Hand-over after the visit: driverless floor sweeper

The customer sells and leases cleaning machines to airports, exhibition halls and campuses. They want a sweeper that drives itself and picks up dry litter and dust on hard floors, by day, among people. They expect to take 300 a year.

What it has to do:
- Sweep a path at least 1.15 m wide, right up to walls and posts, and give way when it touches one.
- Take in paper cups with a 90 mm rim, and not blow dust about.
- Drive at 4 km/h or more, and run 6 hours on a charge.
- Run at 48 V with no more than 1.9 kW of drives, which is what their service rooms are equipped for.
- Hold 40 kg of litter. One cleaner empties it and may not lift more than 25 kg at a time.
- Climb ramps of 8%, and stop before a downward step.
- Stop at once when a bystander hits a button. If it dies in a gangway, one person must be able to push it aside.

Where it has to fit: service lifts allow 1.65 m of length, the narrowest passage on the routes is 1.5 m wide, and staff want to see over it, so 1.45 m is the top. Empty, it may weigh 280 kg, because of the tail lift on the service van.

Money: the works cost should stay under 14,000 euros with all electronics. Tooling may cost 60,000 euros in total.

Our side: we are a sheet-metal and machining shop. At 300 a year, large hard tools will not pay, and final assembly is two people at one stand.

## Design

**What the note means in numbers**

At 4.7 km/h (1.31 m/s) the machine moves a little faster than asked. I budget 230 kg empty, but adding up the pieces gives about 253 kg, so I work loads with 253 + 40 = 293 kg. An 8% ramp with 3% rolling drag needs 293 × 9.81 × 0.11 = 316 N. The other hard cases are a step ahead at full speed, a wall beside the brushes, and a full litter load lifted by one person.

**A wide path from a narrow body**

One roller across the whole path is the simple layout. Scaled from a 400 W drive for 380 mm, a 1,150 mm roller needs 1,210 W. With 800 W for traction that already passes 1.9 kW, and its end bearings keep it off the walls.

I use a 380 mm roller and four disc brushes that feed it. Two 278 mm discs sit under the nose, leaning 10 degrees so that only their front bristles touch. Two 338 mm discs stand on outboard arms, 976 mm apart, which gives 976 + 338 = 1,314 mm. Rubber deflectors ahead of the tyres bring litter in to 9 mm inside the roller's ends. Between deflector and outer disc a strip of floor on each side, 6 mm at the disc's widest, is left to bristles that splay under pressure.

**Arms that fold away from walls**

A single pin at the arm's shoulder is cheaper. But the brush stands 93 mm ahead of that pin and 203 mm outboard, so a knock from the front would first swing it 20 mm further out, into the wall.

A 118 mm knuckle and an equal tie make a parallelogram instead. Over 33 degrees the brush moves 34 mm aft and 58 mm inward, never outward. A tension spring holds it out with about 70 N, rising to 180 N when folded. The arm plate and the lever that carries it are 6 mm S355.

Each arm, the nose pair and the roller has its own lift. A self-locking 500 N actuator on a 140 mm lever gives 70 N m; an arm of about 7 kg at 193 mm needs 13 N m. Slots at the disc brushes' actuator pins let a sill push them up. The roller's actuator gives 500 × 0.115 = 57 N m with new bristles on the floor, 74 N m at the top of its travel and 40 N m at the bottom. Its unit, estimated at 17 kg, needs 33 N m even if all of it hung at the roller.

**The roller lies between the wheels**

The roller is 20 mm behind the main axle, so its height follows the wheels over uneven floor. That leaves no room for a through axle or for motors on the axle line. Each wheel runs on a stub axle, and a 2:1 chain leads up to a motor above and ahead.

At three times a wheel load of about 920 N, the 25 mm axle sees 2,760 × 33 / 1,534 = 59 MPa, low for C45.

The roller throws litter over its top, along a steel scroll, into bins behind. Overhead throw lets the bins' front lip stand 265 mm above the floor. The scroll's lower edge and its strap are about 98 mm up, so a 90 mm cup gets under; a slit rubber flap closes that gap.

**Driving and stopping**

Two 400 W gear motors give 1.27 × 12 × 2 × 0.9 = 27 N m a wheel, or 540 N together, against the ramp's 316 N. Steering by wheel speeds, with two castors behind, needs no steering drive.

The spring brakes hold 53 N m a wheel, or 1,060 N. From 1.31 m/s, 293 kg stops in 293 × 1.31² / (2 × 1,060) = 0.24 m. The floor sensors look down 450 mm ahead of the axle, which leaves 0.16 s for sensor, relay and brake.

The batteries stand well aft for this reason. With the mass centre estimated 213 mm behind the axle and 411 mm high, the castors lift at 253 × 9.81 × 213/411 × 0.1/2 = 64 N m a wheel. The drives peak at 60, a thin margin on an estimated centre, so it has to be confirmed by weighing. The traction driver is set to cap braking and reverse torque at the brakes' 53 N m, which gives 64 / 53 = 1.2.

**Litter that one person can lift**

One bin with 40 kg in it breaks the 25 kg limit, so there are two, each about 26 litres to the brim. In 2 mm aluminium a bin weighs about 3 kg and a full one 23 kg. In steel of the same thickness it would weigh over 7 kg and a full one over 27 kg.

Both stand in a steel drawer that runs 500 mm out of the tail. Two full bins and the drawer come to about 50 kg, on slides rated at 68 kg a pair. The slides lock when shut.

**Energy and dust above the bins**

Filter and fan behind the bins would be easy to reach, but even set crosswise the 212 mm filter would bring the length to 1,678 mm. They go on a steel deck above the bins, between the batteries. The fan is rated at 450 m³/h, drawn through 3.6 m² of pleats, and a small motor shakes the filter clean.

Sweeping should average 700 W, so 6 hours take 4.2 kWh. Two 48 V, 50 Ah lithium iron phosphate packs hold 4.8 kWh and weigh 44 kg. Lead-acid at 35 Wh/kg would weigh 137 kg and bring the machine to about 346 kg.

**Frame and skin for 300 a year**

The chassis is laser-cut steel, welded: 6 mm side plates, a 3 mm deck, and tube with 2 mm walls above, 25 mm square or, at the rear and door posts, 25 × 50 mm. Holes for rivet nuts are drilled after welding, so weld distortion does not shift them.

The hood is the one large piece that curves both ways. An injection mould for it would cost far more than the tooling budget, so it is vacuum-formed from 6 mm ABS, which leaves about 4 mm. Both lidars stand on the frame and pass through the hood, so a bumped hood does not shift their aim.

Side panels are flat 1.5 mm aluminium, about 3 kg each instead of 9 kg in steel. Hatch, door, nose and corners are 1.5 mm steel. Brush guards are spun, and sheet rubber and foam are cut on steel-rule dies. Only the tyres and the two small camera pods need closed moulds.

Motors, actuators, castors, slides, bearings, chains, brushes, batteries and sensors are bought.

**Cables, assembly and service**

Deck and nose shelf part the electronics from the floor's dust; cables cross them in grommets and glands. Each arm's cable has a clip and a loop. Each stop button opens a contactor through a safety relay, which also drops the brakes.

Assembly starts with the welded frame. Then come the roller unit, drives and wheels, nose brushes and arms, bins, filter, electronics tray, batteries and skin. The hood goes on last and comes off first, with two screws and a pull. Roller shells lift out through a lid in the deck. Disc brushes unbolt from below, so for those the nose must be raised. A 20 mm bar of C45 then goes through the arms' openings in the side panels and a hole in each side plate, 150 mm ahead of the axle, and rests on two stands beside the body. Each stand takes 253 × 9.81 × 457/820 / 2 = 692 N. At 120 mm from the plate, the bar sees 692 × 120 / 785 = 106 MPa, low for C45. Bar, stands and chocks for the castors come with the machine. Raising the nose takes 253 × 9.81 × 457/1,194 = 950 N, too much by hand, so a jack and its place under the frame have to be chosen.

**Check against the note**

- Path 1.15 m: met, 1,314 mm; the strips beside the deflectors are to be tested.
- Walls and posts: side contact gives 58 mm. A post met head-on gets only 34 mm, so the sensors must slow the machine first; to be tested. With an arm raised, its guard meets the nose after about 22 degrees of fold.
- Cups: the inlet is high enough; getting them past the nose brushes and over the roller is to be tested.
- Dust: to be tested.
- 4 km/h: met, 4.7 km/h. Six hours: to be tested; 4.8 kWh lasts 6.9 hours if the 700 W holds.
- 48 V and 1.9 kW: met; 3 × 400 + 4 × 90 + 150 + 30 + 4 × 24 = 1,836 W.
- 40 kg of litter: to be tested. Level with the front lip a bin holds only about 10 litres, so the roller must heap the litter toward the rear.
- Lifts under 25 kg: missed; 23 kg a bin holds only while the load splits evenly. Nothing weighs a bin, so sand or an uneven split can pass the limit. The drawer must weigh each bin and stop the sweeping at 24 kg. That is 21 kg of litter, so 40 kg fit only if they split 21 to 19 or better. The split is to be tested, and so is the weighing, because the foam under the deck presses on the bins. Where the load cells sit under each bin, and how the foam's force is taken off their reading, has to be worked out.
- Ramp: met, 540 N against 316 N.
- Steps: to be tested. Straight ahead on the level, sensor, relay and brake have 0.16 s between them, provided the tyres grip on dust. Down an 8% ramp only 0.11 s would be left at full speed, so there the controller holds the machine to 1.15 m/s (4.1 km/h), which leaves (0.45 - 0.23) / 1.15 = 0.19 s. With the floor sensors 22 mm further back and 8 mm further out, an arm folded 28 degrees or more (20 when raised) would cover the one on its side. Where they stand, they look down 12 mm clear of a folded brush and 6 mm clear of a raised nose brush; to be tested with splayed bristles. No floor sensor looks down behind, so reversing is limited to floor just swept. The sensors stand in line with the middles of the tyres, so at a step met at a slant up to 25 mm of a tyre's 50 mm width can pass the edge before the machine has stopped; that the wheel holds there is to be tested.
- Stop button: one is fitted at the left rear, and one on the roof, behind the antenna and to its right, for people in front; on the nose it would sit too low, beside a turning brush. The roof's button is 650 mm behind the nose, so the reach is to be tested, and so is the stopping distance.
- People in its way: not shown. The safety scanner in the nose drops the same relay, but how far ahead and to the sides its field must reach has to be worked out, then tested.
- Pushing aside: a lever at the left of the tail frees both brakes while it is pressed toward the body, and letting go brakes the machine again. A knob behind the hatch would need the key. The lever's switch locks the drives out, and they stay out until the reset button is pressed. The effort, with the brushes still down on the floor, is to be tested.
- Length 1,466 mm (about 1,490 mm with the side brushes raised), width 1,314 mm, height 1,300 mm: met, against 1,650, 1,500 and 1,450 mm.
- Mass: met on both estimates, 230 and 253 kg against 280 kg.
- Works cost and tooling: not costed. Sheet metal, the formed hood and bought drives serve them, but parts, labour and moulds must be priced against 14,000 and 60,000 euros before release.
- Two people at one stand: open until the assembly hours for 300 a year are added up.

**Not yet in the model below**

- Holding up its release: bin weighing.
- For service: the jack's place under the frame.

design.py (build123d, millimetres) builds the pieces and their assembly, and ends with product, the parts list, where each made piece names the folder of its shop programs. Its other words: bodies: what moves as one, the first standing still; joins: how the copies of a body hold; joints: a tree, each at 0 in the pose drawn; stops: copies that meet at the end of a range; loops: pins that close a linkage; couples: gears, screws, belts and cables; rolls: how it runs on the floor; springs: their two ends; cables: drawn only; order: each copy with the way it comes from, and how far; show: about six seconds of the product at work; along: threaded on before the wire is fixed; carries: the load of its use; yearly: how many are made in a year; spec: the ratings, loads, sizes and flows of such a product; drives: what moves each axis. Part 1 of 6:

FILE: design.py
"""Driverless floor sweeper with four disc brushes, a roller, a hopper and a dust filter."""

import functools
import math

from build123d import *

# The nose points to -x, the left side to -y; the origin lies on the floor under the main axle.

# ---------------------------------------------------------------- outside sizes
HALF = 325  # half the body's width
NOSE_X, TAIL_X = -524, 780
NOSE_R, TAIL_R = 160, 40  # corners in plan
SILL_Z, CHIN_Z = 80, 131  # lower edge of the sides, and of the nose
SKIN = 1.5  # sheet panels
GAP = 1  # seam between panels

SLOPE = 52  # the light strip runs level round the nose, climbs, and runs level again
KNEE_X, KNEE_Z, KNEE_R = -426, 410, 180
BROW_Z, BROW_R = 990, 130
STRIP_H, STRIP_T, STRIP_END = 10, 4, 735

HOOD_WALL, PAINT = 4, 0.15  # after forming; primer, silver and clear coat
HOOD_R, CREASE_BLEND = 16, 8  # the hot sheet needs round edges
TRIM, TRIM_TILT = 1, -5.5  # the router takes this much off the rim at nose and tail, with the hood tipped nose down
ROOF_Z, LEDGE_Z, LEDGE_X = 1095, 1019, 697
CROWN = 120  # the hood's flat face above the strip's slope
OVAL_FROM, OVAL_TO, OVAL_W, OVAL_RIM, OVAL_UP = 104, 692, 358, 18, 4  # along the slope
FLOOR_TO, FLOOR_L, FLOOR_W, FLOOR_UP, FLOOR_TILT = 666, 458, 284, 115, 5.5  # floor of the recess
WINDOW_L, WINDOW_W, WINDOW_T = 388, 266, 3
MAST_X, MAST_Z = 281, 1200  # roof lidar
DOME_X, DOME_Z, DOME_R = -4, 1109, 68  # antenna boss
EYE_X, EYE_Z, EYE_R = -392, 675, 48  # front lidar
ROOF_LIDAR_D, FRONT_LIDAR_D, COLLAR_T = 96, 80, 3  # both stand on the frame; the hood lifts off over them, and a sponge collar fills each gap

SEAM_X, CORNER_X = -279, 690  # upright seams: nose to side, side to rear corner
CHIN_FROM, CHIN_TO = -418, -356  # the nose's lower edge drops to the sill
SLOT_Z0, SLOT_Z1, SLOT_X, SLOT_ANGLE = 228, 265, -483, 43  # sensor slot: its back wall, and where it ends on the round corner
LAMP_Z, CAMERA_Z, CAMERA_W, CAMERA_H, SONAR_Y = 309, 368, 36, 24, 145
ARM_WINDOW_X, ARM_WINDOW_Z0, ARM_WINDOW_Z1 = -132, 116, 197
HATCH_X, HATCH_Z0, HATCH_Z1 = 398, 731, 959.5
HATCH_PIN_X, HATCH_PIN_Y, HATCH_LATCH = 410, -316, (641, 826)
POD = (491, 909), (491, 792), (533, 762), (666, 762)  # outline of the camera pod
POD_HIGH, POD_WALL, POD_DRAFT = 36, 2.5, 1.5
STEM_HOLE, GLAND_HOLE = 12.5, 16.5  # sensors and lamps have M12 stems, cable glands M16
STOP_X, STOP_Y, AMBER_Z = 735, -266, 929
ROOF_STOP_X, ROOF_STOP_Y = 125, 155  # on the roof's flat, beside the foot of the lidar's pedestal
TAIL_SCAN_X, TAIL_SCAN_Y, TAIL_SCAN_Z = 878, 272, (376, 765)  # tops of the rear brackets
DOOR_Y, DOOR_HINGE_Y, DOOR_HINGE_Z, DOOR_LATCH = 232, 233.5, (250, 860), (-203, 800)
HATCH_OPEN, DOOR_OPEN = 100, 95  # each meets a stop there

# ---------------------------------------------------------------- frame
TUBE, TUBE_WALL = 25, 2
FRAME_Y = HALF - SKIN - TUBE / 2  # middle of the side frames
INSIDE_Y = FRAME_Y - TUBE / 2
PLATE_Y, PLATE_T = 226, 6  # inner face of the chassis' side plates
PLATE_OUT = PLATE_Y + PLATE_T
DECK_Z, DECK_T = 443, 3
DECK_X, DECK_END, SHELF_Z = -412, 775, 395  # the deck and a shelf in the nose shut the electrics off from the floor
LEAD_IN, SHIM_T = 0.5, 2  # shim packs beside the side plates are chosen at assembly, and take up 2 mm of the weldment's width on each side
DECK_TOP = DECK_Z + DECK_T
FRONT_POST_X, MID_POST_X, REAR_POST_X = SEAM_X + TUBE / 2, 364, 700
DOOR_POST_X, DOOR_POST_Y = TAIL_X - SKIN - TUBE / 2, 260
REAR_X = DOOR_POST_X - TUBE / 2
LOW_RAIL_Z, MID_RAIL_Z, TOP_RAIL_Z, SLOPE_TUBE_UP = 274, 592, 972, -61
FRONT_STUB_Z, MID_STUB_Z = 250, 110
STANDOFF_H, LEDGE_STACK = 30, 3  # under the hood's ledge: a post, and on it a washer and a grommet's flange
TAIL_TUBE_Z = LEDGE_Z - HOOD_WALL - LEDGE_STACK - STANDOFF_H - TUBE / 2
RAIL_L, RAIL_T, RAIL_PITCH, RAIL_DROP, ROOF_RAIL_X, SLOPE_RAIL_S = 340, 2, 280, 4.5, 400, 478  # rails inside the hood's rim carry it on the frame
SOCKET_HOLE, SOCKET_H, LEDGE_HOLE, SKIN_HOLE = 14, 6, 12, 4.8  # the hood floats in rubber; rivet nuts' holes are drilled in a jig after welding
HEAD_T, LIDAR_PLATE_T = 6, 3  # plates under the lidars
RIVET_NUTS, RIVET_HEAD = {4: (6, 8), 5: (7, 9.5)}, 0.5  # hole, and length as set; the small head lies flush in a countersink
CLINCH_NUTS = {3: (4.2, 6.3, 1.5), 4: (5.4, 7.9, 2), 6: (8.7, 11, 4)}  # hole, diameter, height
BAY_X, BAY_Z, BAY_L, BAY_H = 207, 197, 102, 80  # opening in each side plate, to the roller's motor and belt

# ---------------------------------------------------------------- wheels
WHEEL_D, WHEEL_W, WHEEL_Y, RIM_D = 200, 50, 259, 170  # WHEEL_Y: the tyre's inner side
AXLE_Z = WHEEL_D / 2
CASTOR_X, CASTOR_Y, CASTOR_H, CASTOR_D, CASTOR_TRAIL, CASTOR_PLATE_T = 670, 196, 128, 100, 38, 8
PITCH, SMALL_TEETH, LARGE_TEETH, LINKS, CHAIN_Y, CHAIN_ANGLE = 9.525, 15, 30, 88, 248, 122  # chain 06B-1
MOTOR_SQUARE, MOTOR_BOLTS, MOTOR_PILOT, MOTOR_SHAFT = 70, 56, 50, 14  # 400 W gear motors
SLACKEN, TIGHTEN = 2, 8  # a motor slides so far in its slots
SHOE_R, CHAIN_POST_H = 55, 25  # case round each chain

# ---------------------------------------------------------------- disc brushes
OUTER_X, OUTER_Y, OUTER_D, OUTER_FACE_Z = -378, 488, 338, 132  # OUTER_FACE_Z: the gearhead's underside
INNER_X, INNER_Y, INNER_D, INNER_H, INNER_TILT = -398, 141, 278, 90, 10
BRUSH_DROP, BRUSH_BOLT_R, GEARHEAD_BOLTS = 40, 32, 56  # from the gearhead down to the brush
ARM_T, GUARD_T, GUARD_NECK, GUARD_D = 6, 1.5, 146, 252
LIFT_X, LIFT_Z, HUB, HUB_L = -185, 159, 32, 40  # each outer brush and the nose's pair lift and float by themselves, on one shaft
SHAFT_D, SLEEVE_D, SLEEVE_WALL, BUSH_D, BUSH_FLANGE = 20, 26.9, 3.2, 23, 1.5  # pivot shafts in 3/4 inch pipe and in bushes 20 x 23
CROSS_PIN_D, CROSS_PIN_L = 8, 28  # spring pins through shaft and pipe or hub
# A trailing knuckle and a tie of the same length carry each arm. A knock from ahead or from the side folds them,
# and the brush goes 34 aft and 58 inward, with its guard under the sill
SHOULDER, KNUCKLE_ANGLE, ARM_SWING = (-285, -285), 47, 33
KNUCKLE_L, KNUCKLE_TAIL, KNUCKLE_W, KNUCKLE_H = 118, 42, 32, 40
TIE_Y, TIE_W, TIE_T, TIE_PIN_D, TIE_PIN_L, RING_D = 42, 16, 5, 8, 6, 26  # the knuckle's tail rests on a rubber ring round the tie's post
ARM_BUFFER_L, ARM_BUFFER_AT = 15, 55  # folded, the knuckle meets a buffer so far from its pin
SPRING_FROM, SPRING_TO, POST_D, POST_H = (-235, -305), (-362, -305), 12, 21
SPRING_D, SPRING_WIRE, SPRING_COILS, SPRING_STRETCH = 26, 2.8, 20, 28  # 70 N hold an arm out, three times the brush's drag; 180 N when folded
DEFLECTOR_TIP, DEFLECTOR_ANGLE, DEFLECTOR_L, DEFLECTOR_H, DEFLECTOR_T = (-212, -312), 45, 184, 70, 3  # a blade ahead of each tyre leads litter to the roller
DEFLECTOR_STEP, DEFLECTOR_LOW, DEFLECTOR_RAKE = 108, 39, 21  # its tail is lower, and leans as the litter flap does
# Degrees down and up. At 0 new bristles just touch; the controller finds the floor by the motors' current,
# sets a press of 3 to 6 mm by the actuator's potentiometer, and so follows the bristles' wear.
OUTER_LIFT, NOSE_LIFT, ROLLER_LIFT = (-5, 14), (-5, 13), (-9, 14)
FLOAT = 20  # slots at the actuators' pins let a ramp or sill push the disc brushes up

# ---------------------------------------------------------------- roller, hopper, filter
ROLLER_X, ROLLER_D, ROLLER_HALF, ROLLER_BAR = 20, 250, 190, 25
ROLLER_Z = ROLLER_D / 2
SWING_X, SWING_Y, SWING_T = 215, 193, 5  # pivot of the roller's arms, and their inner faces
SMALL_PULLEY, LARGE_PULLEY, BELT_LENGTH, BELT_Y, BELT_ANGLE = 63, 100, 662, 211, 21  # SPZ, datum sizes
SCROLL_GAP, SCROLL_FOOT, SCROLL_EXIT, SCROLL_R, SCROLL_X = 5, 68, 40, 120, -60  # gap to the bristles; slope of its foot and of the throw; its upright wall
FOOT_FROM, FOOT_STRAP, FOOT_TO = 24, 35, 47  # up the foot from where it is nearest the bristles; a 90 mm cup passes under it
BAFFLE_X, BAFFLE_NOSE, BAFFLE_TAIL, BAFFLE_Y = 158, (122, 216), (166, 245.5), 223  # its top swings close under the gable's eave
EAVE, GABLE_FRONT, GABLE_REAR = (141, 239), 34, 55
BULKHEAD_X, PAN_X, PAN_Z, DUCT_T, CASE_H = 278, 180, 82, 2, 22
LID_FROM, LID_TO, LID_Y, LID_T = -58, 178, 200, 3  # opening in the deck, through which the roller's shells come out
SKIRT_T, SKIRT_Z, STRAP_W, STRAP_T = 3, 4, 16, 2
# The hopper is two bins of 26 litres in a drawer on telescopic slides; with 20 kg of litter, a bin weighs 23 kg.
HOPPER_X0, HOPPER_X1, HOPPER_END, HOPPER_Z0, HOPPER_Z1, HOPPER_LIP, HOPPER_FLANGE = 287, 736, 773, 143, DECK_Z - 7, 265, 20
BIN_W, BIN_T, BIN_GAP, BIN_MARGIN, BIN_CHIN, BIN_KNEE = 207, 2, 2, 12, (12, 30), 65  # chin: its front edge is cut back, to find its place
GRIP_D, GRIP_WALL, GRIP_Z, GRIP_X = 20, 2, 400, (520, 690)  # one bar over the load's middle, one to tip it by
HOPPER_Y = BIN_W + BIN_GAP / 2
MOUTH_Y, HOPPER_OUT = HOPPER_Y - BIN_MARGIN, 500
HOPPER_RISE, HOPPER_BUFFER_L = 1.5, 39.5  # the slides climb toward the front, so the bins meet their seal only on the last 115 mm
SLIDE_L, SLIDE_H, SLIDE_T, SLIDE_END, SLIDE_Z, DRAWER_T = 500, 45.7, 12.7, 38, 30, 2.5
FILTER_X, FILTER_L, FILTER_W, FILTER_H = 525, 390, 212, 120
SEAL_T, GASKET_T, GASKET_GAP = 10, 6, 4  # soft open-cell foam with a slip film
COVER_T, COVER_H, SHAKER_T, SHAKER_X = 2.8, 70, 3, -95
KNOB_X, KNOB_Y, LID_STUD_X, LID_STUD_H = 746, 114, 316, 3.2  # the filter's lid and the batteries slide under studs at the front, and are screwed down at the door
ACTUATOR_SHUT, ACTUATOR_STROKE, ACTUATOR_Z, LUG_T, LUG_GAP = 155, 50, 410, 4, 21
FRONT_ACTUATOR_X, FRONT_ACTUATOR_Y, ROLLER_ACTUATOR_X, ROLLER_ACTUATOR_Y = -325, 265, 330, -265

# ---------------------------------------------------------------- electrics
BATTERY_X, BATTERY_Y, BATTERY_L, BATTERY_W, BATTERY_H, BATTERY_FOOT = 530, 177, 400, 100, 300, 3
TRAY_T, TRAY_Y = 6, 275
TRAY_X = MAST_X - TUBE / 2 - TRAY_T  # its front face
BOARD_AT, BOARD_L, BOARD_W, BOARD_T, BOARD_HOLES, BOARD_UP = (162, 700), 210, 140, 1.6, (200, 130), 10
SERVICE_Y = -250  # panel behind the hatch
RELEASE_Z, RELEASE_PIN, RELEASE_L, RELEASE_SWING = 905, 18, 90, 25  # lever at the tail: pressed toward the body, it frees the brakes
LOOM_X, LANE_Y, GROMMET_D, CABLE_HOLE = 182, 287, 32, 12  # cables run in front of the tray, and past its edges
DUCT_Y, SOCKET_PITCH = 262, 20  # cable ducts beside the roller's lid
# Units on the tray: y and z of the middle, width, height, depth, cooling fins, sockets
MODULES = {
    "Computer": (140, 875, 200, 140, 55, 12, 26),
    "Router": (-40, 915, 90, 60, 28, 0, 2),
    "Stop relay": (-45, 820, 100, 60, 50, 0, 11),
    "Fuse box": (-130, 890, 160, 70, 44, 0, 12),  # on the tray's back, facing the door
    "Contactor": (-215, 860, 120, 70, 56, 0, 9),
    "Converter": (5, 690, 84, 130, 56, 5, 4),
    "Traction driver": (-100, 690, 104, 140, 36, 7, 7),
    "Roller driver": (-210, 690, 84, 116, 36, 5, 5),
}

SIDES = -1, 1  # left, right
UP, DOWN, LEFT, RIGHT, FORE, AFT = (0, 0, 1), (0, 0, -1), (0, -1, 0), (0, 1, 0), (-1, 0, 0), (1, 0, 0)
MIN = (Align.CENTER, Align.CENTER, Align.MIN)
MAX = (Align.CENTER, Align.CENTER, Align.MAX)


def sin(a):
    return math.sin(math.radians(a))


def cos(a):
    return math.cos(math.radians(a))


def tan(a):
    return math.tan(math.radians(a))


def on_slope(s, up, y=0):
    """The point s along the strip's slope from its knee and up above it."""
    return (KNEE_X + s * cos(SLOPE) - up * sin(SLOPE), y, KNEE_Z + s * sin(SLOPE) + up * cos(SLOPE))


def slope_plane(s, up, tilt=0):
    return Plane(on_slope(s, up), (cos(SLOPE + tilt), 0, sin(SLOPE + tilt)), (-sin(SLOPE + tilt), 0, cos(SLOPE + tilt)))


def side_plane(y):
    """Sketches read (x, z); they extrude toward -y."""
    return Plane((0, y, 0), (1, 0, 0), (0, -1, 0))


def outline(*corners):
    """A face through corners (u, v) or (u, v, radius)."""
    face = Face(Wire.make_polygon([c[:2] for c in corners]))
    for c in corners:
        if len(c) > 2:
            face = face.fillet_2d(c[2], [min(face.vertices(), key=lambda v: math.dist((v.X, v.Y), c[:2]))])
    return face if face.normal_at().Z > 0 else -face


def under_strip(up):
    """Side view of all that lies under a line so far above the light strip's middle."""
    lean = up * tan(SLOPE / 2)
    brow_x = KNEE_X + (BROW_Z - KNEE_Z) / tan(SLOPE)
    return outline((NOSE_X - 80, 0), (TAIL_X + 80, 0), (TAIL_X + 80, BROW_Z + up), (brow_x - lean, BROW_Z + up, BROW_R + up),
                   (KNEE_X - lean, KNEE_Z + up, KNEE_R - up), (NOSE_X - 80, KNEE_Z + up))


def plan(inset=0):
    """The body's outline from above."""
    front, rear, y = NOSE_X + inset, TAIL_X - inset, HALF - inset
    return outline((front, -y, NOSE_R - inset), (rear, -y, TAIL_R - inset), (rear, y, TAIL_R - inset), (front, y, NOSE_R - inset))


def end_plane(x):
    """Sketches read (y, z); they extrude toward +x."""
    return Plane((x, 0, 0), (0, 1, 0), (1, 0, 0))


def bent(t, *line):
    """The section of a sheet that lies to the left of a line; its bends are (u, v, inner radius)."""
    points = [Vector(p[:2]) for p in line]
    lefts = [Vector(a.Y - b.Y, b.X - a.X).normalized() for a, b in zip(points, points[1:])]
    near, far = [], []
    for p, given, a, b in zip(points, line, [lefts[0], *lefts], [*lefts, lefts[-1]]):
        q = p + (a + b) * (t / (1 + a.dot(b)))
        outer = t * (a.cross(b).Z > 0)
        near.append((p.X, p.Y, *(r + outer for r in given[2:])))
        far.append((q.X, q.Y, *(r + t - outer for r in given[2:])))
    return outline(*near, *far[::-1])


def link(a, ra, b, rb):
    """Two circles and the tangents between them."""
    a, b = Vector(a), Vector(b)
    along = (b - a).normalized()
    turn = math.degrees(math.acos((ra - rb) / (b - a).length))
    p, q = along.rotate(Axis.Z, turn), along.rotate(Axis.Z, -turn)
    return Face(Wire([Edge.make_three_point_arc(a + p * ra, a - along * ra, a + q * ra), Edge.make_line(a + q * ra, b + q * rb),
                      Edge.make_three_point_arc(b + q * rb, b + along * rb, b + p * rb), Edge.make_line(b + p * rb, a + p * ra)]))


def slot(a, b, width):
    return link(a, width / 2, b, width / 2)


def toward(p, angle, length):
    """The point so far from p, in a sketch."""
    return p[0] + length * cos(angle), p[1] + length * sin(angle)


def paired(p, z):
    """A place of the left side, given from above, and its twin on the right."""
    return [Pos(p[0], -s * p[1], z) for s in SIDES]


def facing(at, way, x=None):
    """A place whose z axis points that way."""
    return Plane(Vector(at), x or (RIGHT if abs(way[0]) > 0.9 else AFT), way).location


def ring(count, r, z=0, start=0):
    return [Pos(r * cos(start + 360 * k / count), r * sin(start + 360 * k / count), z) for k in range(count)]


def square(side, z=0):
    return [Pos(u * side / 2, v * side / 2, z) for u in SIDES for v in SIDES]


def each(frames, places):
    """Every place in every frame."""
    return [frame * place for frame in frames for place in places]


def above(places, z):
    return each(places, [Pos(0, 0, z)])


def behind(places, wall):
    return each(places, [FLIP * Pos(0, 0, wall)])


def bore(d, depth, places, before=0):
    """Holes that go in against each place's z axis."""
    with Locations(*[place * Pos(0, 0, before) for place in places]):
        Cylinder(d / 2, depth + before, align=MAX, mode=Mode.SUBTRACT)


def countersinks(d, head, places, depth=15):
    """At 90 degrees, as ISO 10642 heads have it."""
    bore(d, depth, places)
    with Locations(*places):
        Cone(d / 2, head / 2, (head - d) / 2, align=MAX, mode=Mode.SUBTRACT)


def eased_bore(d, depth, places):
    """Through a piece so thick, with a lead-in at both ends."""
    countersinks(d, d + 2 * LEAD_IN, places + behind(places, depth), depth)


def round_bar(d, z0, z1, mode=Mode.ADD):
    with Locations((0, 0, z0)):
        Cylinder(d / 2, z1 - z0, align=MIN, mode=mode)


def block(x0, x1, y0, y1, z0, z1, mode=Mode.ADD):
    with Locations(((x0 + x1) / 2, (y0 + y1) / 2, (z0 + z1) / 2)):
        Box(abs(x1 - x0), abs(y1 - y0), abs(z1 - z0), mode=mode)


def turned(*profile):
    """Revolves corners (r, z) about z."""
    revolve(Plane.XZ * outline(*profile), Axis.Z)


def hexagon(flats, z0, z1, mode=Mode.ADD):
    with BuildSketch(Plane.XY.offset(z0)) as section:
        RegularPolygon(flats / 2, 6, major_radius=False)
    extrude(section.sketch, amount=z1 - z0, mode=mode)


def motor_slots(x, z, way):
    """For a gear motor's pilot and screws; it tightens its chain or belt toward that angle."""
    middle = (TIGHTEN - SLACKEN) / 2
    with BuildSketch(mode=Mode.PRIVATE) as slots:
        with Locations((x + middle * cos(way), z + middle * sin(way))):
            SlotCenterToCenter(SLACKEN + TIGHTEN, MOTOR_PILOT + 0.5, rotation=way)
            with GridLocations(MOTOR_BOLTS, MOTOR_BOLTS, 2, 2):
                SlotCenterToCenter(SLACKEN + TIGHTEN, 6.6, rotation=way)
    return slots.sketch


def keyseat(shaft, width, depth, length, z):
    """DIN 6885 seat on the +x side of a shaft along z."""
    with BuildSketch(Plane((shaft / 2 - depth, 0, z), UP, AFT)) as seat:
        SlotOverall(length, width)
    extrude(seat.sketch, amount=2 * depth, mode=Mode.SUBTRACT)


def keyway(width, reach, z0, z1):
    """DIN 6885 way in a hub, on its +x side."""
    block(0, reach, -width / 2, width / 2, z0, z1, Mode.SUBTRACT)


# ---------------------------------------------------------------- places that the sizes give
FLIP = Rot(180, 0, 0)
SMALL_R, LARGE_R = (PITCH / 2 / sin(180 / n) for n in (SMALL_TEETH, LARGE_TEETH))


def centres(length, r1, r2, round1, round2):
    """Centre distance of a belt or chain of that length; round1, round2: its length for a whole turn of each wheel."""
    c = length / 2
    for _ in range(20):
        a = math.asin((r2 - r1) / c)
        c = (length - round1 * (0.5 - a / math.pi) - round2 * (0.5 + a / math.pi)) / 2 / math.cos(a)
    return c


CHAIN_C = centres(LINKS * PITCH, SMALL_R, LARGE_R, SMALL_TEETH * PITCH, LARGE_TEETH * PITCH)
CHAIN_LEAN = math.degrees(math.asin((LARGE_R - SMALL_R) / CHAIN_C))
CHAIN_RUN, CHAIN_WRAP = CHAIN_C * cos(CHAIN_LEAN) / PITCH, LARGE_TEETH * (0.5 + CHAIN_LEAN / 180)  # in pitches
DRIVE_X, DRIVE_Z = CHAIN_C * cos(CHAIN_ANGLE), AXLE_Z + CHAIN_C * sin(CHAIN_ANGLE)
CHAIN_WAY = (-cos(CHAIN_ANGLE), 0, -sin(CHAIN_ANGLE))
CHAINS = [facing((DRIVE_X, s * CHAIN_Y, DRIVE_Z), (0, s, 0), CHAIN_WAY) for s in SIDES]
DRIVES = [facing((DRIVE_X, s * PLATE_Y, DRIVE_Z), (0, s, 0)) for s in SIDES]
DRIVE_SHAFTS = each(CHAINS, [Pos(0, 0, PLATE_Y - CHAIN_Y) * Rot(0, 0, 90 + CHAIN_LEAN)])
STUBS = [facing((0, s * PLATE_OUT, AXLE_Z), (0, s, 0)) for s in SIDES]
WHEELS = each(CHAINS, [Pos(CHAIN_C, 0, WHEEL_Y - CHAIN_Y) * Rot(0, 0, 90 + CHAIN_LEAN + CHAIN_RUN % 1 * 360 / LARGE_TEETH)])
CASTORS = [Pos(CASTOR_X, s * CASTOR_Y, CASTOR_H) for s in SIDES]
CHAIN_POSTS = each(CHAINS, [Pos(CHAIN_C - d, 0, PLATE_OUT - CHAIN_Y) for d in (135, 250)])
TOOTH_T = 5.3
SPROCKET_Z = CHAIN_Y - WHEEL_Y + TOOTH_T / 2  # the hub's face for the sprocket
WHEEL_BEARING_Z = -8, 25  # two 6205
STUB_HOLES, SPROCKET_HOLES, CAP_HOLES = ring(4, 25, 10, 45), each(ring(4, 35, SPROCKET_Z - TOOTH_T), [FLIP]), ring(3, 38, WHEEL_W - 1, 15)
CASTOR_HOLES = [Pos(u * 30, v * 40, -3) * FLIP for u in SIDES for v in SIDES]

BELT_C = centres(BELT_LENGTH, SMALL_PULLEY / 2, LARGE_PULLEY / 2, math.pi * SMALL_PULLEY, math.pi * LARGE_PULLEY)
BELT_WAY = (cos(BELT_ANGLE), 0, sin(BELT_ANGLE))
ROLLER = facing((ROLLER_X, 0, ROLLER_Z), RIGHT)
ROLLER_BOLTS = [facing((0, 40, z), RIGHT) for z in (-140, 0, 140)]  # through both half shells and the shaft
ROLLER_MOTOR = facing((ROLLER_X + BELT_C * cos(BELT_ANGLE), SWING_Y, ROLLER_Z + BELT_C * sin(BELT_ANGLE)), RIGHT)
HOUSINGS = [facing((ROLLER_X, s * (SWING_Y + SWING_T), ROLLER_Z), (0, s, 0)) for s in SIDES]
HOUSING_HOLES = ring(4, 36, 5, 45)
PULLEY_W, BEARING_W = 14, 14
CASE_SCREWS = [facing((x, SWING_Y, z), LEFT) for x, z in (toward((ROLLER_X, ROLLER_Z), BELT_ANGLE, r) for r in (70, 115))]


def on_foot(up, out=0):
    """A point of the scroll's foot: so far up it, and so far out from its inner face."""
    return toward(toward((ROLLER_X, ROLLER_Z), 270 - SCROLL_FOOT, ROLLER_D / 2 + SCROLL_GAP + out), 180 - SCROLL_FOOT, up)


SCROLL_BEND = on_foot(FOOT_TO + SCROLL_R * tan((180 - SCROLL_FOOT - SCROLL_EXIT) / 2))


def on_throw(x, out=0):
    """A point of the line that the litter leaves the scroll along."""
    return x, SCROLL_BEND[1] + (x - SCROLL_BEND[0]) * tan(SCROLL_EXIT) + out / cos(SCROLL_EXIT)


CARRIER = Pos(INNER_X, 0, INNER_D / 2 * sin(INNER_TILT)) * Rot(0, -INNER_TILT, 0) * Pos(0, 0, INNER_H + BRUSH_DROP)
OUTER_UNITS = [Pos(OUTER_X, s * OUTER_Y, OUTER_FACE_Z) for s in SIDES]
INNER_UNITS = [CARRIER * Pos(0, s * INNER_Y, 0) for s in SIDES]
UNITS = OUTER_UNITS + INNER_UNITS  # a gearhead's underside, on its shaft
KING_PIN_TOP = KNUCKLE_H / 2 + BUSH_FLANGE
KNUCKLE_Z = OUTER_FACE_Z + KING_PIN_TOP
SPRING_Z, FINGER_Z = OUTER_FACE_Z - ARM_T - POST_H, KNUCKLE_Z + KING_PIN_TOP  # FINGER_Z: its underside
ELBOW = toward(SHOULDER, -KNUCKLE_ANGLE, KNUCKLE_L)
TIE_FROM, TIE_TO = (toward(p, 90, TIE_Y) for p in (SHOULDER, ELBOW))
KNUCKLES, TIES = ([place * Rot(0, 0, s * KNUCKLE_ANGLE) for s, place in zip(SIDES, paired(p, z))] for p, z in ((SHOULDER, KNUCKLE_Z), (TIE_FROM, OUTER_FACE_Z + TIE_PIN_L / 2)))
KING_PINS = [pin for shoulder, elbow in zip(paired(SHOULDER, KNUCKLE_Z), paired(ELBOW, KNUCKLE_Z)) for pin in (shoulder * FLIP, elbow)]
TIE_PINS = [pin for post, arm in zip(paired(TIE_FROM, OUTER_FACE_Z + TIE_PIN_L), paired(TIE_TO, OUTER_FACE_Z)) for pin in (post * FLIP, arm)]
HUB_Y = PLATE_OUT + 2 * BUSH_FLANGE + SHIM_T + HUB_L / 2
HUBS = [facing((LIFT_X, s * HUB_Y, LIFT_Z), (0, s, 0)) for s in SIDES]
LIFT_END = HUB_Y + HUB_L / 2 + BUSH_FLANGE + 0.2
SPRING_L = math.dist(SPRING_FROM, SPRING_TO) - POST_D  # between the posts; the hooks go on round them
FOLDED = ARM_SWING - KNUCKLE_ANGLE
BUFFER_FOOT = toward(toward(SHOULDER, FOLDED, ARM_BUFFER_AT), FOLDED + 90, KNUCKLE_W / 2 + ARM_BUFFER_L)
ARM_BUFFERS = [facing(place.position, (sin(FOLDED), s * cos(FOLDED), 0), UP) for s, place in zip(SIDES, paired(BUFFER_FOOT, LIFT_Z))]
DEFLECTORS = [place * Rot(0, 0, -s * DEFLECTOR_ANGLE) for s, place in zip(SIDES, paired(DEFLECTOR_TIP, 0))]  # x runs aft and inward, along the blade's middle
DEFLECTOR_HOLES = [(20, 58), (85, 58)]
DEFLECTOR_SCREWS = [place * facing((u, -s * (SKIRT_T / 2 + STRAP_T), z), (0, -s, 0)) for s, place in zip(SIDES, DEFLECTORS) for u, z in DEFLECTOR_HOLES]

ACTUATOR_AT = [*((FRONT_ACTUATOR_X, s * FRONT_ACTUATOR_Y) for s in (*SIDES, 0)), (ROLLER_ACTUATOR_X, ROLLER_ACTUATOR_Y)]  # left and right outer brush, nose brushes, roller
ACTUATOR_OUT = 31, 31, 29, 17  # its end switches are set to both ends of a lift's range
ACTUATORS = [facing((x, y, ACTUATOR_Z), DOWN) for x, y in ACTUATOR_AT]
EYES = [(x, y, ACTUATOR_Z - ACTUATOR_SHUT - out) for (x, y), out in zip(ACTUATOR_AT, ACTUATOR_OUT)]
PINS = [(x, y, ACTUATOR_Z) for x, y in ACTUATOR_AT] + EYES
CROSS_PINS = [(LIFT_X, -HUB_Y, LIFT_Z)] + [(SWING_X, s * 120, ROLLER_Z) for s in SIDES]

PANEL_HOLES = [(FRONT_POST_X, 458), on_slope(300, SLOPE_TUBE_UP)[::2], (87, LOW_RAIL_Z), (87, MID_RAIL_Z), (539, LOW_RAIL_Z), (539, MID_RAIL_Z),
               (MID_POST_X, 173), (MID_POST_X, 831), (REAR_POST_X - 16, 239), (REAR_POST_X - 16, 568)]
PANEL_SCREWS = [facing((x, s * HALF, z), (0, s, 0)) for s in SIDES for x, z in PANEL_HOLES]
CORNER_SCREWS = [facing((REAR_POST_X + 16, s * HALF, z), (0, s, 0)) for s in SIDES for z in (239, 568, 894)]
NOSE_HOLES = [facing((SEAM_X + TUBE, s * FRAME_Y, z), AFT) for s in SIDES for z in (310, 375, 468)]  # from behind, through the front posts
NOSE_SCREWS = above(NOSE_HOLES, TUBE_WALL - TUBE)  # their heads pass the rear wall and bear on the front one
BEZEL_SCREWS = [facing((x, s * (HALF + SKIN), z), (0, s, 0)) for s in SIDES for x, z in ((-118, 167), (-182, 204))]
TAIL_BRACKETS = [Pos(TAIL_X, s * TAIL_SCAN_Y, z) for s in SIDES for z in TAIL_SCAN_Z]
BRACKET_T, BRACKET_LEG = 5, 61
BRACKET_HOLES = [facing((BRACKET_T, 0, z), AFT) for z in (-22, -52)]
BRACKET_CABLE = facing((0, 0, -72), AFT)
POST_CABLES = each(TAIL_BRACKETS[:2], [BRACKET_CABLE])
SCANNER_HOLES = [Pos(TAIL_SCAN_X - TAIL_X + s * 14, 0, 0) for s in SIDES]
HINGES = [facing((TAIL_X, DOOR_HINGE_Y, z), AFT) for z in DOOR_HINGE_Z]
LEAF_T, KNUCKLE_R = 2.5, 4
FIXED_HOLES, MOVING_HOLES = ([Pos(u * 14, v * 18, LEAF_T) for v in SIDES] for u in (1, -1))
LATCHES = [facing((HATCH_LATCH[0], -HALF, HATCH_LATCH[1]), LEFT), facing((TAIL_X, *DOOR_LATCH), AFT, LEFT)]
LATCH_GRIP, CAM_T = SKIN + TUBE, 3
HATCH_PINS = [facing((HATCH_PIN_X, HATCH_PIN_Y, HATCH_Z0), UP), facing((HATCH_PIN_X, HATCH_PIN_Y, HATCH_Z1), DOWN)]
PEG_R, PEG_ANGLE, PEG_D, HATCH_FINGER_W = 30, 32, 5, 10  # a finger on the hatch's lower flange meets a peg
HATCH_PEG = Pos(*toward((HATCH_PIN_X, HATCH_PIN_Y), PEG_ANGLE, PEG_R), HATCH_Z0)
POD_HOLES, POD_CABLE = ((508, 832), (575, 778)), (535, 808)
POD_SCREWS = [facing((x, s * (HALF - SKIN), z), (0, -s, 0)) for s in SIDES for x, z in POD_HOLES]
POD_CABLES = [facing((POD_CABLE[0], s * HALF, POD_CABLE[1]), (0, s, 0)) for s in SIDES]
POD_WAY = Vector(POD[2][1] - POD[1][1], 0, POD[1][0] - POD[2][0]).normalized()
POD_CAMERAS = [facing(((POD[1][0] + POD[2][0]) / 2, s * HALF, (POD[1][1] + POD[2][1]) / 2), tuple(POD_WAY), (0, s, 0)) * Rot(0, POD_DRAFT, 0) * Pos(16, 0, 0) * Rot(0, 0, 90) for s in SIDES]
AMBERS = [facing((TAIL_X - TAIL_R * (1 - cos(45)), s * (HALF - TAIL_R * (1 - sin(45))), AMBER_Z), (cos(45), s * sin(45), 0), UP) for s in SIDES]
SLOT_Z = (SLOT_Z0 + SLOT_Z1) / 2
LOW_SCANNER = facing((SLOT_X + SKIN, 0, SLOT_Z), FORE)
SONARS = [facing((SLOT_X, s * SONAR_Y, SLOT_Z), FORE) for s in SIDES]
LOW_SCANNER_HOLES, SONAR_HOLES = [Pos(s * 36, 0, SKIN) for s in SIDES], [Pos(s * 11, 0, -SKIN) * FLIP for s in SIDES]
LAMP, CAMERA = facing((NOSE_X, 0, LAMP_Z), FORE), facing((NOSE_X, 0, CAMERA_Z), FORE)
CAMERA_HOLES = [Pos(s * 31, 0, 0) for s in SIDES]  # flush studs under the paint
ROOF_LIDAR, FRONT_LIDAR, ANTENNA, STOP = Pos(MAST_X, 0, MAST_Z + LIDAR_PLATE_T), Pos(EYE_X, 0, EYE_Z), Pos(DOME_X, 0, DOME_Z), Pos(STOP_X, STOP_Y, LEDGE_Z)
STOP_BUTTONS = [STOP, Pos(ROOF_STOP_X, ROOF_STOP_Y, ROOF_Z)]
ROOF_HOLES = each(square(52, -HEAD_T), [FLIP])
FRONT_HOLES = [Pos(0, s * 24, -HEAD_T) * FLIP for s in SIDES]
ROOF_CABLE, FRONT_CABLE = Pos(30, 0, 0), Pos(26, 0, 0)
LEDGE_SCREWS = [Pos(DOOR_POST_X - 6, s * 150, LEDGE_Z) for s in SIDES]
RAIL_UP = STRIP_H / 2 - RAIL_DROP  # a rail's underside, from the light strip's middle
RAILS = [place * Pos(0, s * FRAME_Y, 0) * Rot(0, 0, 90 - 90 * s) for place in (Pos(ROOF_RAIL_X, 0, BROW_Z + RAIL_UP), slope_plane(SLOPE_RAIL_S, RAIL_UP).location) for s in SIDES]
RAIL_HOLES = [Pos(u * RAIL_PITCH / 2, 0, 0) for u in SIDES]
HOOD_SOCKETS = [Pos(ROOF_RAIL_X + u * RAIL_PITCH / 2, s * FRAME_Y, TOP_RAIL_Z + TUBE / 2) for s in SIDES for u in SIDES]
SHELF_GROMMET = Pos(-462, 70, SHELF_Z + SKIN)
CLIFF_SENSORS = [Pos(-450, s * 284, SHELF_Z) * FLIP for s in SIDES]  # they look down between the brushes, also when an arm is folded
FLOOR = slope_plane(FLOOR_TO, FLOOR_UP, FLOOR_TILT)
DISPLAY_AT = FLOOR.location * Pos(-WINDOW_L / 2 - 11, 0, 0)

SKIRT_SCREWS = [facing((x, s * (PLATE_OUT + SKIRT_T + STRAP_T), 52), (0, s, 0)) for s in SIDES for x in (-105, 115)]  # clear of the wheel
FLAP_AT = on_foot(FOOT_STRAP, DUCT_T + SKIRT_T)
FLAP_STRAP, REAR_STRAP = facing((FLAP_AT[0], 0, FLAP_AT[1]), (-sin(SCROLL_FOOT), 0, -cos(SCROLL_FOOT)), RIGHT), facing((BAFFLE_X - SKIRT_T, 0, 81), FORE)
STRAP_HOLES = [Pos(y, 0, STRAP_T) for y in (-177, -59, 59, 177)]
PAN_SCREWS = [facing((BULKHEAD_X + 2 * DUCT_T, y, PAN_Z + 18), AFT) for y in (-170, 0, 170)]
LID_KNOBS = [Pos(x, s * 150, DECK_TOP + LID_T) for x in (LID_FROM - 18, LID_TO + 18) for s in SIDES]
BAY_SCREWS = [facing((BAY_X + u * (BAY_L / 2 + 10), s * (PLATE_OUT + DUCT_T), BAY_Z), (0, s, 0)) for s in SIDES for u in SIDES]
HOPPER_WAY = (cos(HOPPER_RISE), 0, -sin(HOPPER_RISE))
DRAWER = Pos(HOPPER_X1, 0, HOPPER_Z0) * Rot(0, HOPPER_RISE, 0)  # the bins' rear lower edge; x is the way out
DRAWER_Y, DRAWER_BACK = PLATE_Y - SLIDE_T, 0.5 + DRAWER_T
BINS = [Pos(0, s * (BIN_W + BIN_GAP) / 2, 0) for s in SIDES]
SLIDES = [DRAWER * Pos(SLIDE_END, s * PLATE_Y, SLIDE_Z) * Rot(90 + 90 * s, 0, 0) for s in SIDES]  # y points away from the side plate
SLIDE_WEB, SLIDE_BOSS = 1.5, 3.5
SLIDE_HOLES, DRAWER_HOLES = [facing((x, SLIDE_WEB, 0), RIGHT) for x in (-450, -290, -70)], [facing((x, SLIDE_T - SLIDE_BOSS, 0), LEFT) for x in (-385, -230, -120)]
HOPPER_SENSORS = [facing((BULKHEAD_X + DUCT_T, s * 14, 215), AFT) for s in SIDES]  # one for each bin
HOPPER_BUFFERS = [DRAWER * facing((DRAWER_BACK, s * 165, SLIDE_Z), AFT) for s in SIDES]
FILTER_TOP = DECK_TOP + FILTER_H
COVER_Z = FILTER_TOP + SHAKER_T
FILTER_POSTS = [Pos(x, s * KNOB_Y, DECK_TOP) for x in (LID_STUD_X, KNOB_X) for s in SIDES]
LID_STUDS, KNOBS = above(FILTER_POSTS[:2], FILTER_H), above(FILTER_POSTS[2:], FILTER_H + SHAKER_T)
FAN, SHAKER = Pos(FILTER_X, 0, COVER_Z + COVER_H), Pos(FILTER_X + SHAKER_X, 0, COVER_Z)
FAN_HOLES, SHAKER_HOLES = each(ring(4, 85, -COVER_T, 45), [FLIP]), [Pos(s * 29, 0, 4) for s in SIDES]
SHAKER_CABLE = Pos(FILTER_X - 135, -50, COVER_Z + COVER_H)
BATTERIES = [Pos(BATTERY_X, s * BATTERY_Y, DECK_TOP) for s in SIDES]
BATTERY_STUDS, BATTERY_HOLES = ([Pos(u * (BATTERY_L / 2 + 12), v * 37.5, z) for v in SIDES] for u, z in ((-1, 0), (1, BATTERY_FOOT)))
GROMMETS = [place for p in ((195, -265), (-245, -45), (-372, -265)) for place in paired(p, DECK_TOP)] + [Pos(-372, 100, DECK_TOP)]
ARM_GLANDS = [Pos(-225, s * 265, DECK_TOP) for s in SIDES]
CLIP_X, CLIP_T, CLIP_R, CLIP_REACH = -200, 1.2, 3.5, 11.5  # P-clips for the arms' cables
CLIPS = [facing((CLIP_X, s * INSIDE_Y, LOW_RAIL_Z), (0, -s, 0)) for s in SIDES]
CLIP_SEATS = each(CLIPS, [Pos(CLIP_REACH, 0, 0)])
BAY_GLANDS = [facing((216, -PLATE_OUT - DUCT_T, z), LEFT) for z in (218, 180)]  # roller motor, hopper sensors
TRAY_SCREWS = [facing((TRAY_X, s * 235, z), FORE) for s in SIDES for z in (MID_RAIL_Z, TOP_RAIL_Z)]
ON_TRAY = {name: facing((TRAY_X, y, z), FORE, LEFT) for name, (y, z, *_) in MODULES.items()}
ON_TRAY["Fuse box"] = facing((TRAY_X + TRAY_T, *MODULES["Fuse box"][:2]), AFT, RIGHT)
BOARD = facing((TRAY_X - BOARD_UP, *BOARD_AT), FORE, LEFT)
BOARD_POSTS = [Pos(u * BOARD_HOLES[0] / 2, v * BOARD_HOLES[1] / 2, 0) for u in (-1, 0, 1) for v in SIDES]
BOARD_PLUGS = [(-84 + 21 * k, -54) for k in range(9)] + [(-82, 50), (56, 56), (78, 56)]  # four brushes, shaker, four lifts; supply, CAN in and out
ISOLATOR, CHARGE_SOCKET, RESET = (facing((x, SERVICE_Y, z), LEFT) for x, z in ((470, 915), (570, 915), (470, 835)))
RELEASE = facing((TAIL_X, -DOOR_POST_Y, RELEASE_Z), AFT)  # its stem goes through the left door post
SEATS = {  # of the rivet nuts in the frame's tubes
    4: above(PANEL_SCREWS + CORNER_SCREWS, -SKIN) + above(each(HINGES, FIXED_HOLES), -LEAF_T - SKIN) + HATCH_PINS[1:] + CLIP_SEATS,
    5: above(TRAY_SCREWS, -TRAY_T) + above(LEDGE_SCREWS, -HOOD_WALL - LEDGE_STACK - STANDOFF_H) + above(each(TAIL_BRACKETS, BRACKET_HOLES), -BRACKET_T - SKIN),
}
TUBE_HOLES = {  # plain ones: diameter, depth, places
    "Door post": [(CABLE_HOLE, TUBE, above(POST_CABLES, -SKIN)), (22.5, TUBE, above([RELEASE], -SKIN))],
    "Front post": [(SKIN_HOLE, TUBE, NOSE_HOLES[:3]), (10, TUBE_WALL, NOSE_HOLES[:3])],
    "Top rail": [(SOCKET_HOLE, TUBE_WALL, HOOD_SOCKETS[:2])],
}


def hopper_floor(x):
    return HOPPER_Z0 + (HOPPER_X1 - x) * tan(HOPPER_RISE)


def module_holes(name):
    """An ear above and an ear below."""
    return [Pos(0, s * (MODULES[name][3] / 2 + 6), 2) for s in SIDES]


MODULE_SCREWS = [ON_TRAY[name] * hole for name in MODULES for hole in module_holes(name)]


# ---------------------------------------------------------------- welded frame
def slope_x(z, up):
    return KNEE_X + ((z - KNEE_Z) * cos(SLOPE) - up) / sin(SLOPE)


def slope_z(x, up):
    return KNEE_Z + ((x - KNEE_X) * sin(SLOPE) + up) / cos(SLOPE)


UNDER_TOP, UNDER_SLOPE = TOP_RAIL_Z - TUBE / 2, SLOPE_TUBE_UP - TUBE / 2
# Each tube: the ends of its middle line (of the left or first copy), its height, and the bevel of each end.
TUBES = {
    "Front post": ((FRONT_POST_X, -FRAME_Y, FRONT_STUB_Z - TUBE / 2), (FRONT_POST_X, -FRAME_Y, slope_z(FRONT_POST_X, UNDER_SLOPE)), TUBE, 0, -SLOPE),
    "Slope tube": ((SEAM_X, -FRAME_Y, slope_z(SEAM_X, SLOPE_TUBE_UP)), (slope_x(UNDER_TOP, SLOPE_TUBE_UP), -FRAME_Y, UNDER_TOP), TUBE, SLOPE, SLOPE - 90),
    "Top rail": ((slope_x(TOP_RAIL_Z, SLOPE_TUBE_UP + TUBE / 2), -FRAME_Y, TOP_RAIL_Z), (REAR_POST_X + TUBE, -FRAME_Y, TOP_RAIL_Z), TUBE, 90 - SLOPE, 0),
    "Mid post": ((MID_POST_X, -FRAME_Y, MID_STUB_Z - TUBE / 2), (MID_POST_X, -FRAME_Y, UNDER_TOP), TUBE, 0, 0),
    "Rear post": ((REAR_POST_X, -FRAME_Y, MID_STUB_Z - TUBE / 2), (REAR_POST_X, -FRAME_Y, UNDER_TOP), 2 * TUBE, 0, 0),
    "Low rail": ((FRONT_POST_X + TUBE / 2, -FRAME_Y, LOW_RAIL_Z), (MID_POST_X - TUBE / 2, -FRAME_Y, LOW_RAIL_Z), TUBE, 0, 0),
    "Mid rail": ((slope_x(MID_RAIL_Z, UNDER_SLOPE), -FRAME_Y, MID_RAIL_Z), (MID_POST_X - TUBE / 2, -FRAME_Y, MID_RAIL_Z), TUBE, 90 - SLOPE, 0),
    "Rear rail": ((MID_POST_X + TUBE / 2, -FRAME_Y, LOW_RAIL_Z), (REAR_POST_X - TUBE, -FRAME_Y, LOW_RAIL_Z), TUBE, 0, 0),
    "Outrigger": ((FRONT_POST_X, -INSIDE_Y, FRONT_STUB_Z), (FRONT_POST_X, -PLATE_OUT, FRONT_STUB_Z), TUBE, 0, 0),
    "Cross tube": ((MAST_X, -INSIDE_Y, MID_RAIL_Z), (MAST_X, INSIDE_Y, MID_RAIL_Z), TUBE, 0, 0),
    "Door post": ((DOOR_POST_X, -DOOR_POST_Y, CASTOR_H + CASTOR_PLATE_T), (DOOR_POST_X, -DOOR_POST_Y, TAIL_TUBE_Z - TUBE / 2), 2 * TUBE, 0, 0),
    "Tail tube": ((DOOR_POST_X, -DOOR_POST_Y - TUBE, TAIL_TUBE_Z), (DOOR_POST_X, DOOR_POST_Y + TUBE, TAIL_TUBE_Z), TUBE, 0, 0),
    "Mast": ((MAST_X, 0, TOP_RAIL_Z + TUBE / 2), (MAST_X, 0, MAST_Z + LIDAR_PLATE_T - HEAD_T), TUBE, 0, 0),
    "Stay": ((EYE_X, 0, DECK_TOP), (EYE_X, 0, EYE_Z - HEAD_T), TUBE, 0, 0),
    "Deck tube": ((FRONT_ACTUATOR_X, -INSIDE_Y, DECK_TOP + TUBE / 2), (FRONT_ACTUATOR_X, INSIDE_Y, DECK_TOP + TUBE / 2), TUBE, 0, 0),  # takes the actuators' pull
    "Stay tie": ((EYE_X + TUBE / 2, 0, DECK_TOP + TUBE / 2), (FRONT_ACTUATOR_X - TUBE / 2, 0, DECK_TOP + TUBE / 2), TUBE, 0, 0),
}
TUBE_R = 3
ACROSS = Pos(0, 2 * FRAME_Y, 0)  # from the left side frame to the right
HALF_TURN = Pos(DOOR_POST_X, 0, 0) * Rot(0, 0, 180) * Pos(-DOOR_POST_X, 0, 0)  # from the left door post to the right


def tube_place(name):
    a, b = (Vector(p) for p in TUBES[name][:2])
    along = (b - a).normalized()
    width = Vector(FORE if along.Y or name == "Door post" else RIGHT)
    return Plane(a, along, along.cross(width)).location


def lies_on(name, place):
    """Whether a place, in a tube's own coordinates, is on that tube."""
    a, b, high = TUBES[name][:3]
    x, y, z = place.position
    return 0 < x < math.dist(a, b) and abs(y) < TUBE / 2 + 0.1 and abs(z) < high / 2 + 0.1


def tube_seats(name):
    """For each size of hole, the rivet nuts' places on all copies of a tube, so that one tube serves on either side."""
    homes = [place.inverse() for place in AT[name]]
    return [(hole, list({tuple(round(n, 2) for n in seat.position): seat for seat in each(homes, SEATS[d]) if lies_on(name, seat)}.values())) for d, (hole, _) in RIVET_NUTS.items()]


def tube(name):
    """Along x from the origin."""
    a, b, high, start, end = TUBES[name]
    length = math.dist(a, b)
    with BuildPart() as piece:
        with BuildSketch(end_plane(-high)):
            RectangleRounded(TUBE, high, TUBE_R)
            RectangleRounded(TUBE - 2 * TUBE_WALL, high - 2 * TUBE_WALL, TUBE_R - TUBE_WALL, mode=Mode.SUBTRACT)
        extrude(amount=length + 2 * high)
        with BuildSketch(side_plane(0)):
            add(outline(*[(x + v * tan(bevel), v) for x, bevel, v in ((0, start, -high), (length, end, -high), (length, end, high), (0, start, high))]))
        extrude(amount=TUBE, both=True, mode=Mode.INTERSECT)
        for hole, seats in tube_seats(name):
            if seats:
                countersinks(hole, hole + 2 * RIVET_HEAD, seats, TUBE_WALL + 1)
        for d, depth, holes in TUBE_HOLES.get(name, []):
            bore(d, depth + 1, each([AT[name][0].inverse()], holes))
    return piece.part


def make_front_post():
    return tube("Front post")


def make_slope_tube():
    return tube("Slope tube")


def make_top_rail():
    return tube("Top rail")


def make_mid_post():
    return tube("Mid post")


def make_rear_post():
    return tube("Rear post")


def make_low_rail():
    return tube("Low rail")


def make_mid_rail():
    return tube("Mid rail")


def make_rear_rail():
    return tube("Rear rail")


def make_outrigger():
    return tube("Outrigger")


def make_cross_tube():
    return tube("Cross tube")


def make_door_post():
    return tube("Door post")


def make_tail_tube():
    return tube("Tail tube")


def make_mast():
    return tube("Mast")


def make_stay():
    return tube("Stay")


def make_deck_tube():
    return tube("Deck tube")


def make_stay_tie():
    return tube("Stay tie")


def make_side_plate():
    floor, nose, step = CASTOR_H + CASTOR_PLATE_T, DECK_X + DECK_T, BAFFLE_X + 11
    with BuildPart() as plate:
        with BuildSketch(side_plane(-PLATE_Y)):
            add(outline((SEAM_X - 6, 230, 10), (-240, 215, 20), (-215, 112, 20), (LIFT_X, 112, 20), (-140, 42, 5), (step, 42, 5), (step, PAN_Z, 5), (535, PAN_Z, 20), (585, floor, 10),
                        (REAR_X, floor), (REAR_X, DECK_Z), (nose + DECK_T, DECK_Z), (nose, DECK_Z - DECK_T), (nose, SHELF_Z + 5, 3), (SEAM_X - 6, 340, 20)))
            with Locations((410, 318), (630, 318)):
                RectangleRounded(180, 194, 25, mode=Mode.SUBTRACT)
            with Locations((BAY_X, BAY_Z)):
                RectangleRounded(BAY_L, BAY_H, 10, mode=Mode.SUBTRACT)
            add(motor_slots(DRIVE_X, DRIVE_Z, 90), mode=Mode.SUBTRACT)
        extrude(amount=PLATE_T)
        eased_bore(BUSH_D, PLATE_T, [facing((x, -PLATE_OUT, z), LEFT) for x, z in ((LIFT_X, LIFT_Z), (SWING_X, ROLLER_Z))])  # reamed for the bushes
        bore(6, 20, each(STUBS[:1], STUB_HOLES))
        bore(5, 20, BAY_SCREWS[:2] + CHAIN_POSTS[:2])
        bore(4, 20, SKIRT_SCREWS[:2] + each(SLIDES[:1], SLIDE_HOLES))
        bore(21, 20, [facing((-150, -PLATE_OUT, 130), LEFT)])  # a 20 mm bar through both plates carries the raised nose on two stands
        bore(10, 0, each(SLIDES[:1], DRAWER_HOLES), 20)  # lets a key through to the drawer's screws
    return plate.part


def bay_cover(s):
    with BuildPart() as cover:
        with BuildSketch(side_plane(s * (PLATE_OUT + DUCT_T / 2))):
            with Locations((BAY_X, BAY_Z)):
                RectangleRounded(BAY_L + 38, BAY_H + 20, 6)
        extrude(amount=DUCT_T / 2, both=True)
        bore(5.5, 5, BAY_SCREWS)
        if s < 0:
            bore(GLAND_HOLE, 5, BAY_GLANDS)
    return cover.part


def make_gland_cover():
    return bay_cover(-1)


def make_belt_cover():
    return bay_cover(1)

def make_deck():
    """Reaches the skin all round, so that the electrics above it are shut off from the floor's dust."""
    y = HALF - 2 * SKIN
    edge = [(DECK_END, DOOR_Y - 4, 3), (REAR_X, DOOR_Y - 4), (REAR_X, y, 12)]
    for x, half in ((REAR_POST_X, TUBE + 0.5), (MID_POST_X, TUBE / 2 + 0.5), (FRONT_POST_X, TUBE / 2 + 0.5)):  # notches for the posts
        edge += [(x + half, y), (x + half, INSIDE_Y), (x - half, INSIDE_Y), (x - half, y - 4 * (x < 0))]
    edge += [(DECK_X + 42, y - 4), (DECK_X + 12, y - 12), (DECK_X - 1, y - 12)]
    with BuildPart() as deck:
        with BuildSketch(side_plane(0)):
            add(bent(DECK_T, (DECK_END, DECK_TOP), (DECK_X, DECK_TOP, DECK_T), (DECK_X, SHELF_Z + 2 * SKIN)))
        extrude(amount=HALF, both=True)
        with BuildSketch(Plane.XY.offset(SHELF_Z)):
            add(outline(*edge, *[(p[0], -p[1], *p[2:]) for p in edge[::-1]]))
            with Locations((FILTER_X, 0)):
                RectangleRounded(FILTER_L - 34, FILTER_W - 34, 3, mode=Mode.SUBTRACT)  # takes the filter's lip
            with Locations(((LID_FROM + LID_TO) / 2, 0)):
                RectangleRounded(LID_TO - LID_FROM, 2 * LID_Y, 3, mode=Mode.SUBTRACT)
        extrude(amount=DECK_TOP - SHELF_Z, mode=Mode.INTERSECT)
        bore(CLINCH_NUTS[6][0], 10, each(BATTERIES, BATTERY_STUDS + BATTERY_HOLES) + FILTER_POSTS + LID_KNOBS)
        bore(GLAND_HOLE, 10, ARM_GLANDS)
        bore(GROMMET_D, 10, GROMMETS)
    return deck.part


def make_scroll():
    """Its foot lies close to the bristles; its curve turns the litter up and over the roller, toward the hopper's mouth."""
    with BuildPart() as scroll:
        with BuildSketch(side_plane(0)):
            add(bent(DUCT_T, on_foot(FOOT_FROM), (*SCROLL_BEND, SCROLL_R), (*on_throw(SCROLL_X), DUCT_T), (SCROLL_X, DECK_Z)))
        extrude(amount=PLATE_Y, both=True)
        bore(CLINCH_NUTS[4][0], 12, each([FLAP_STRAP], STRAP_HOLES))
    return scroll.part
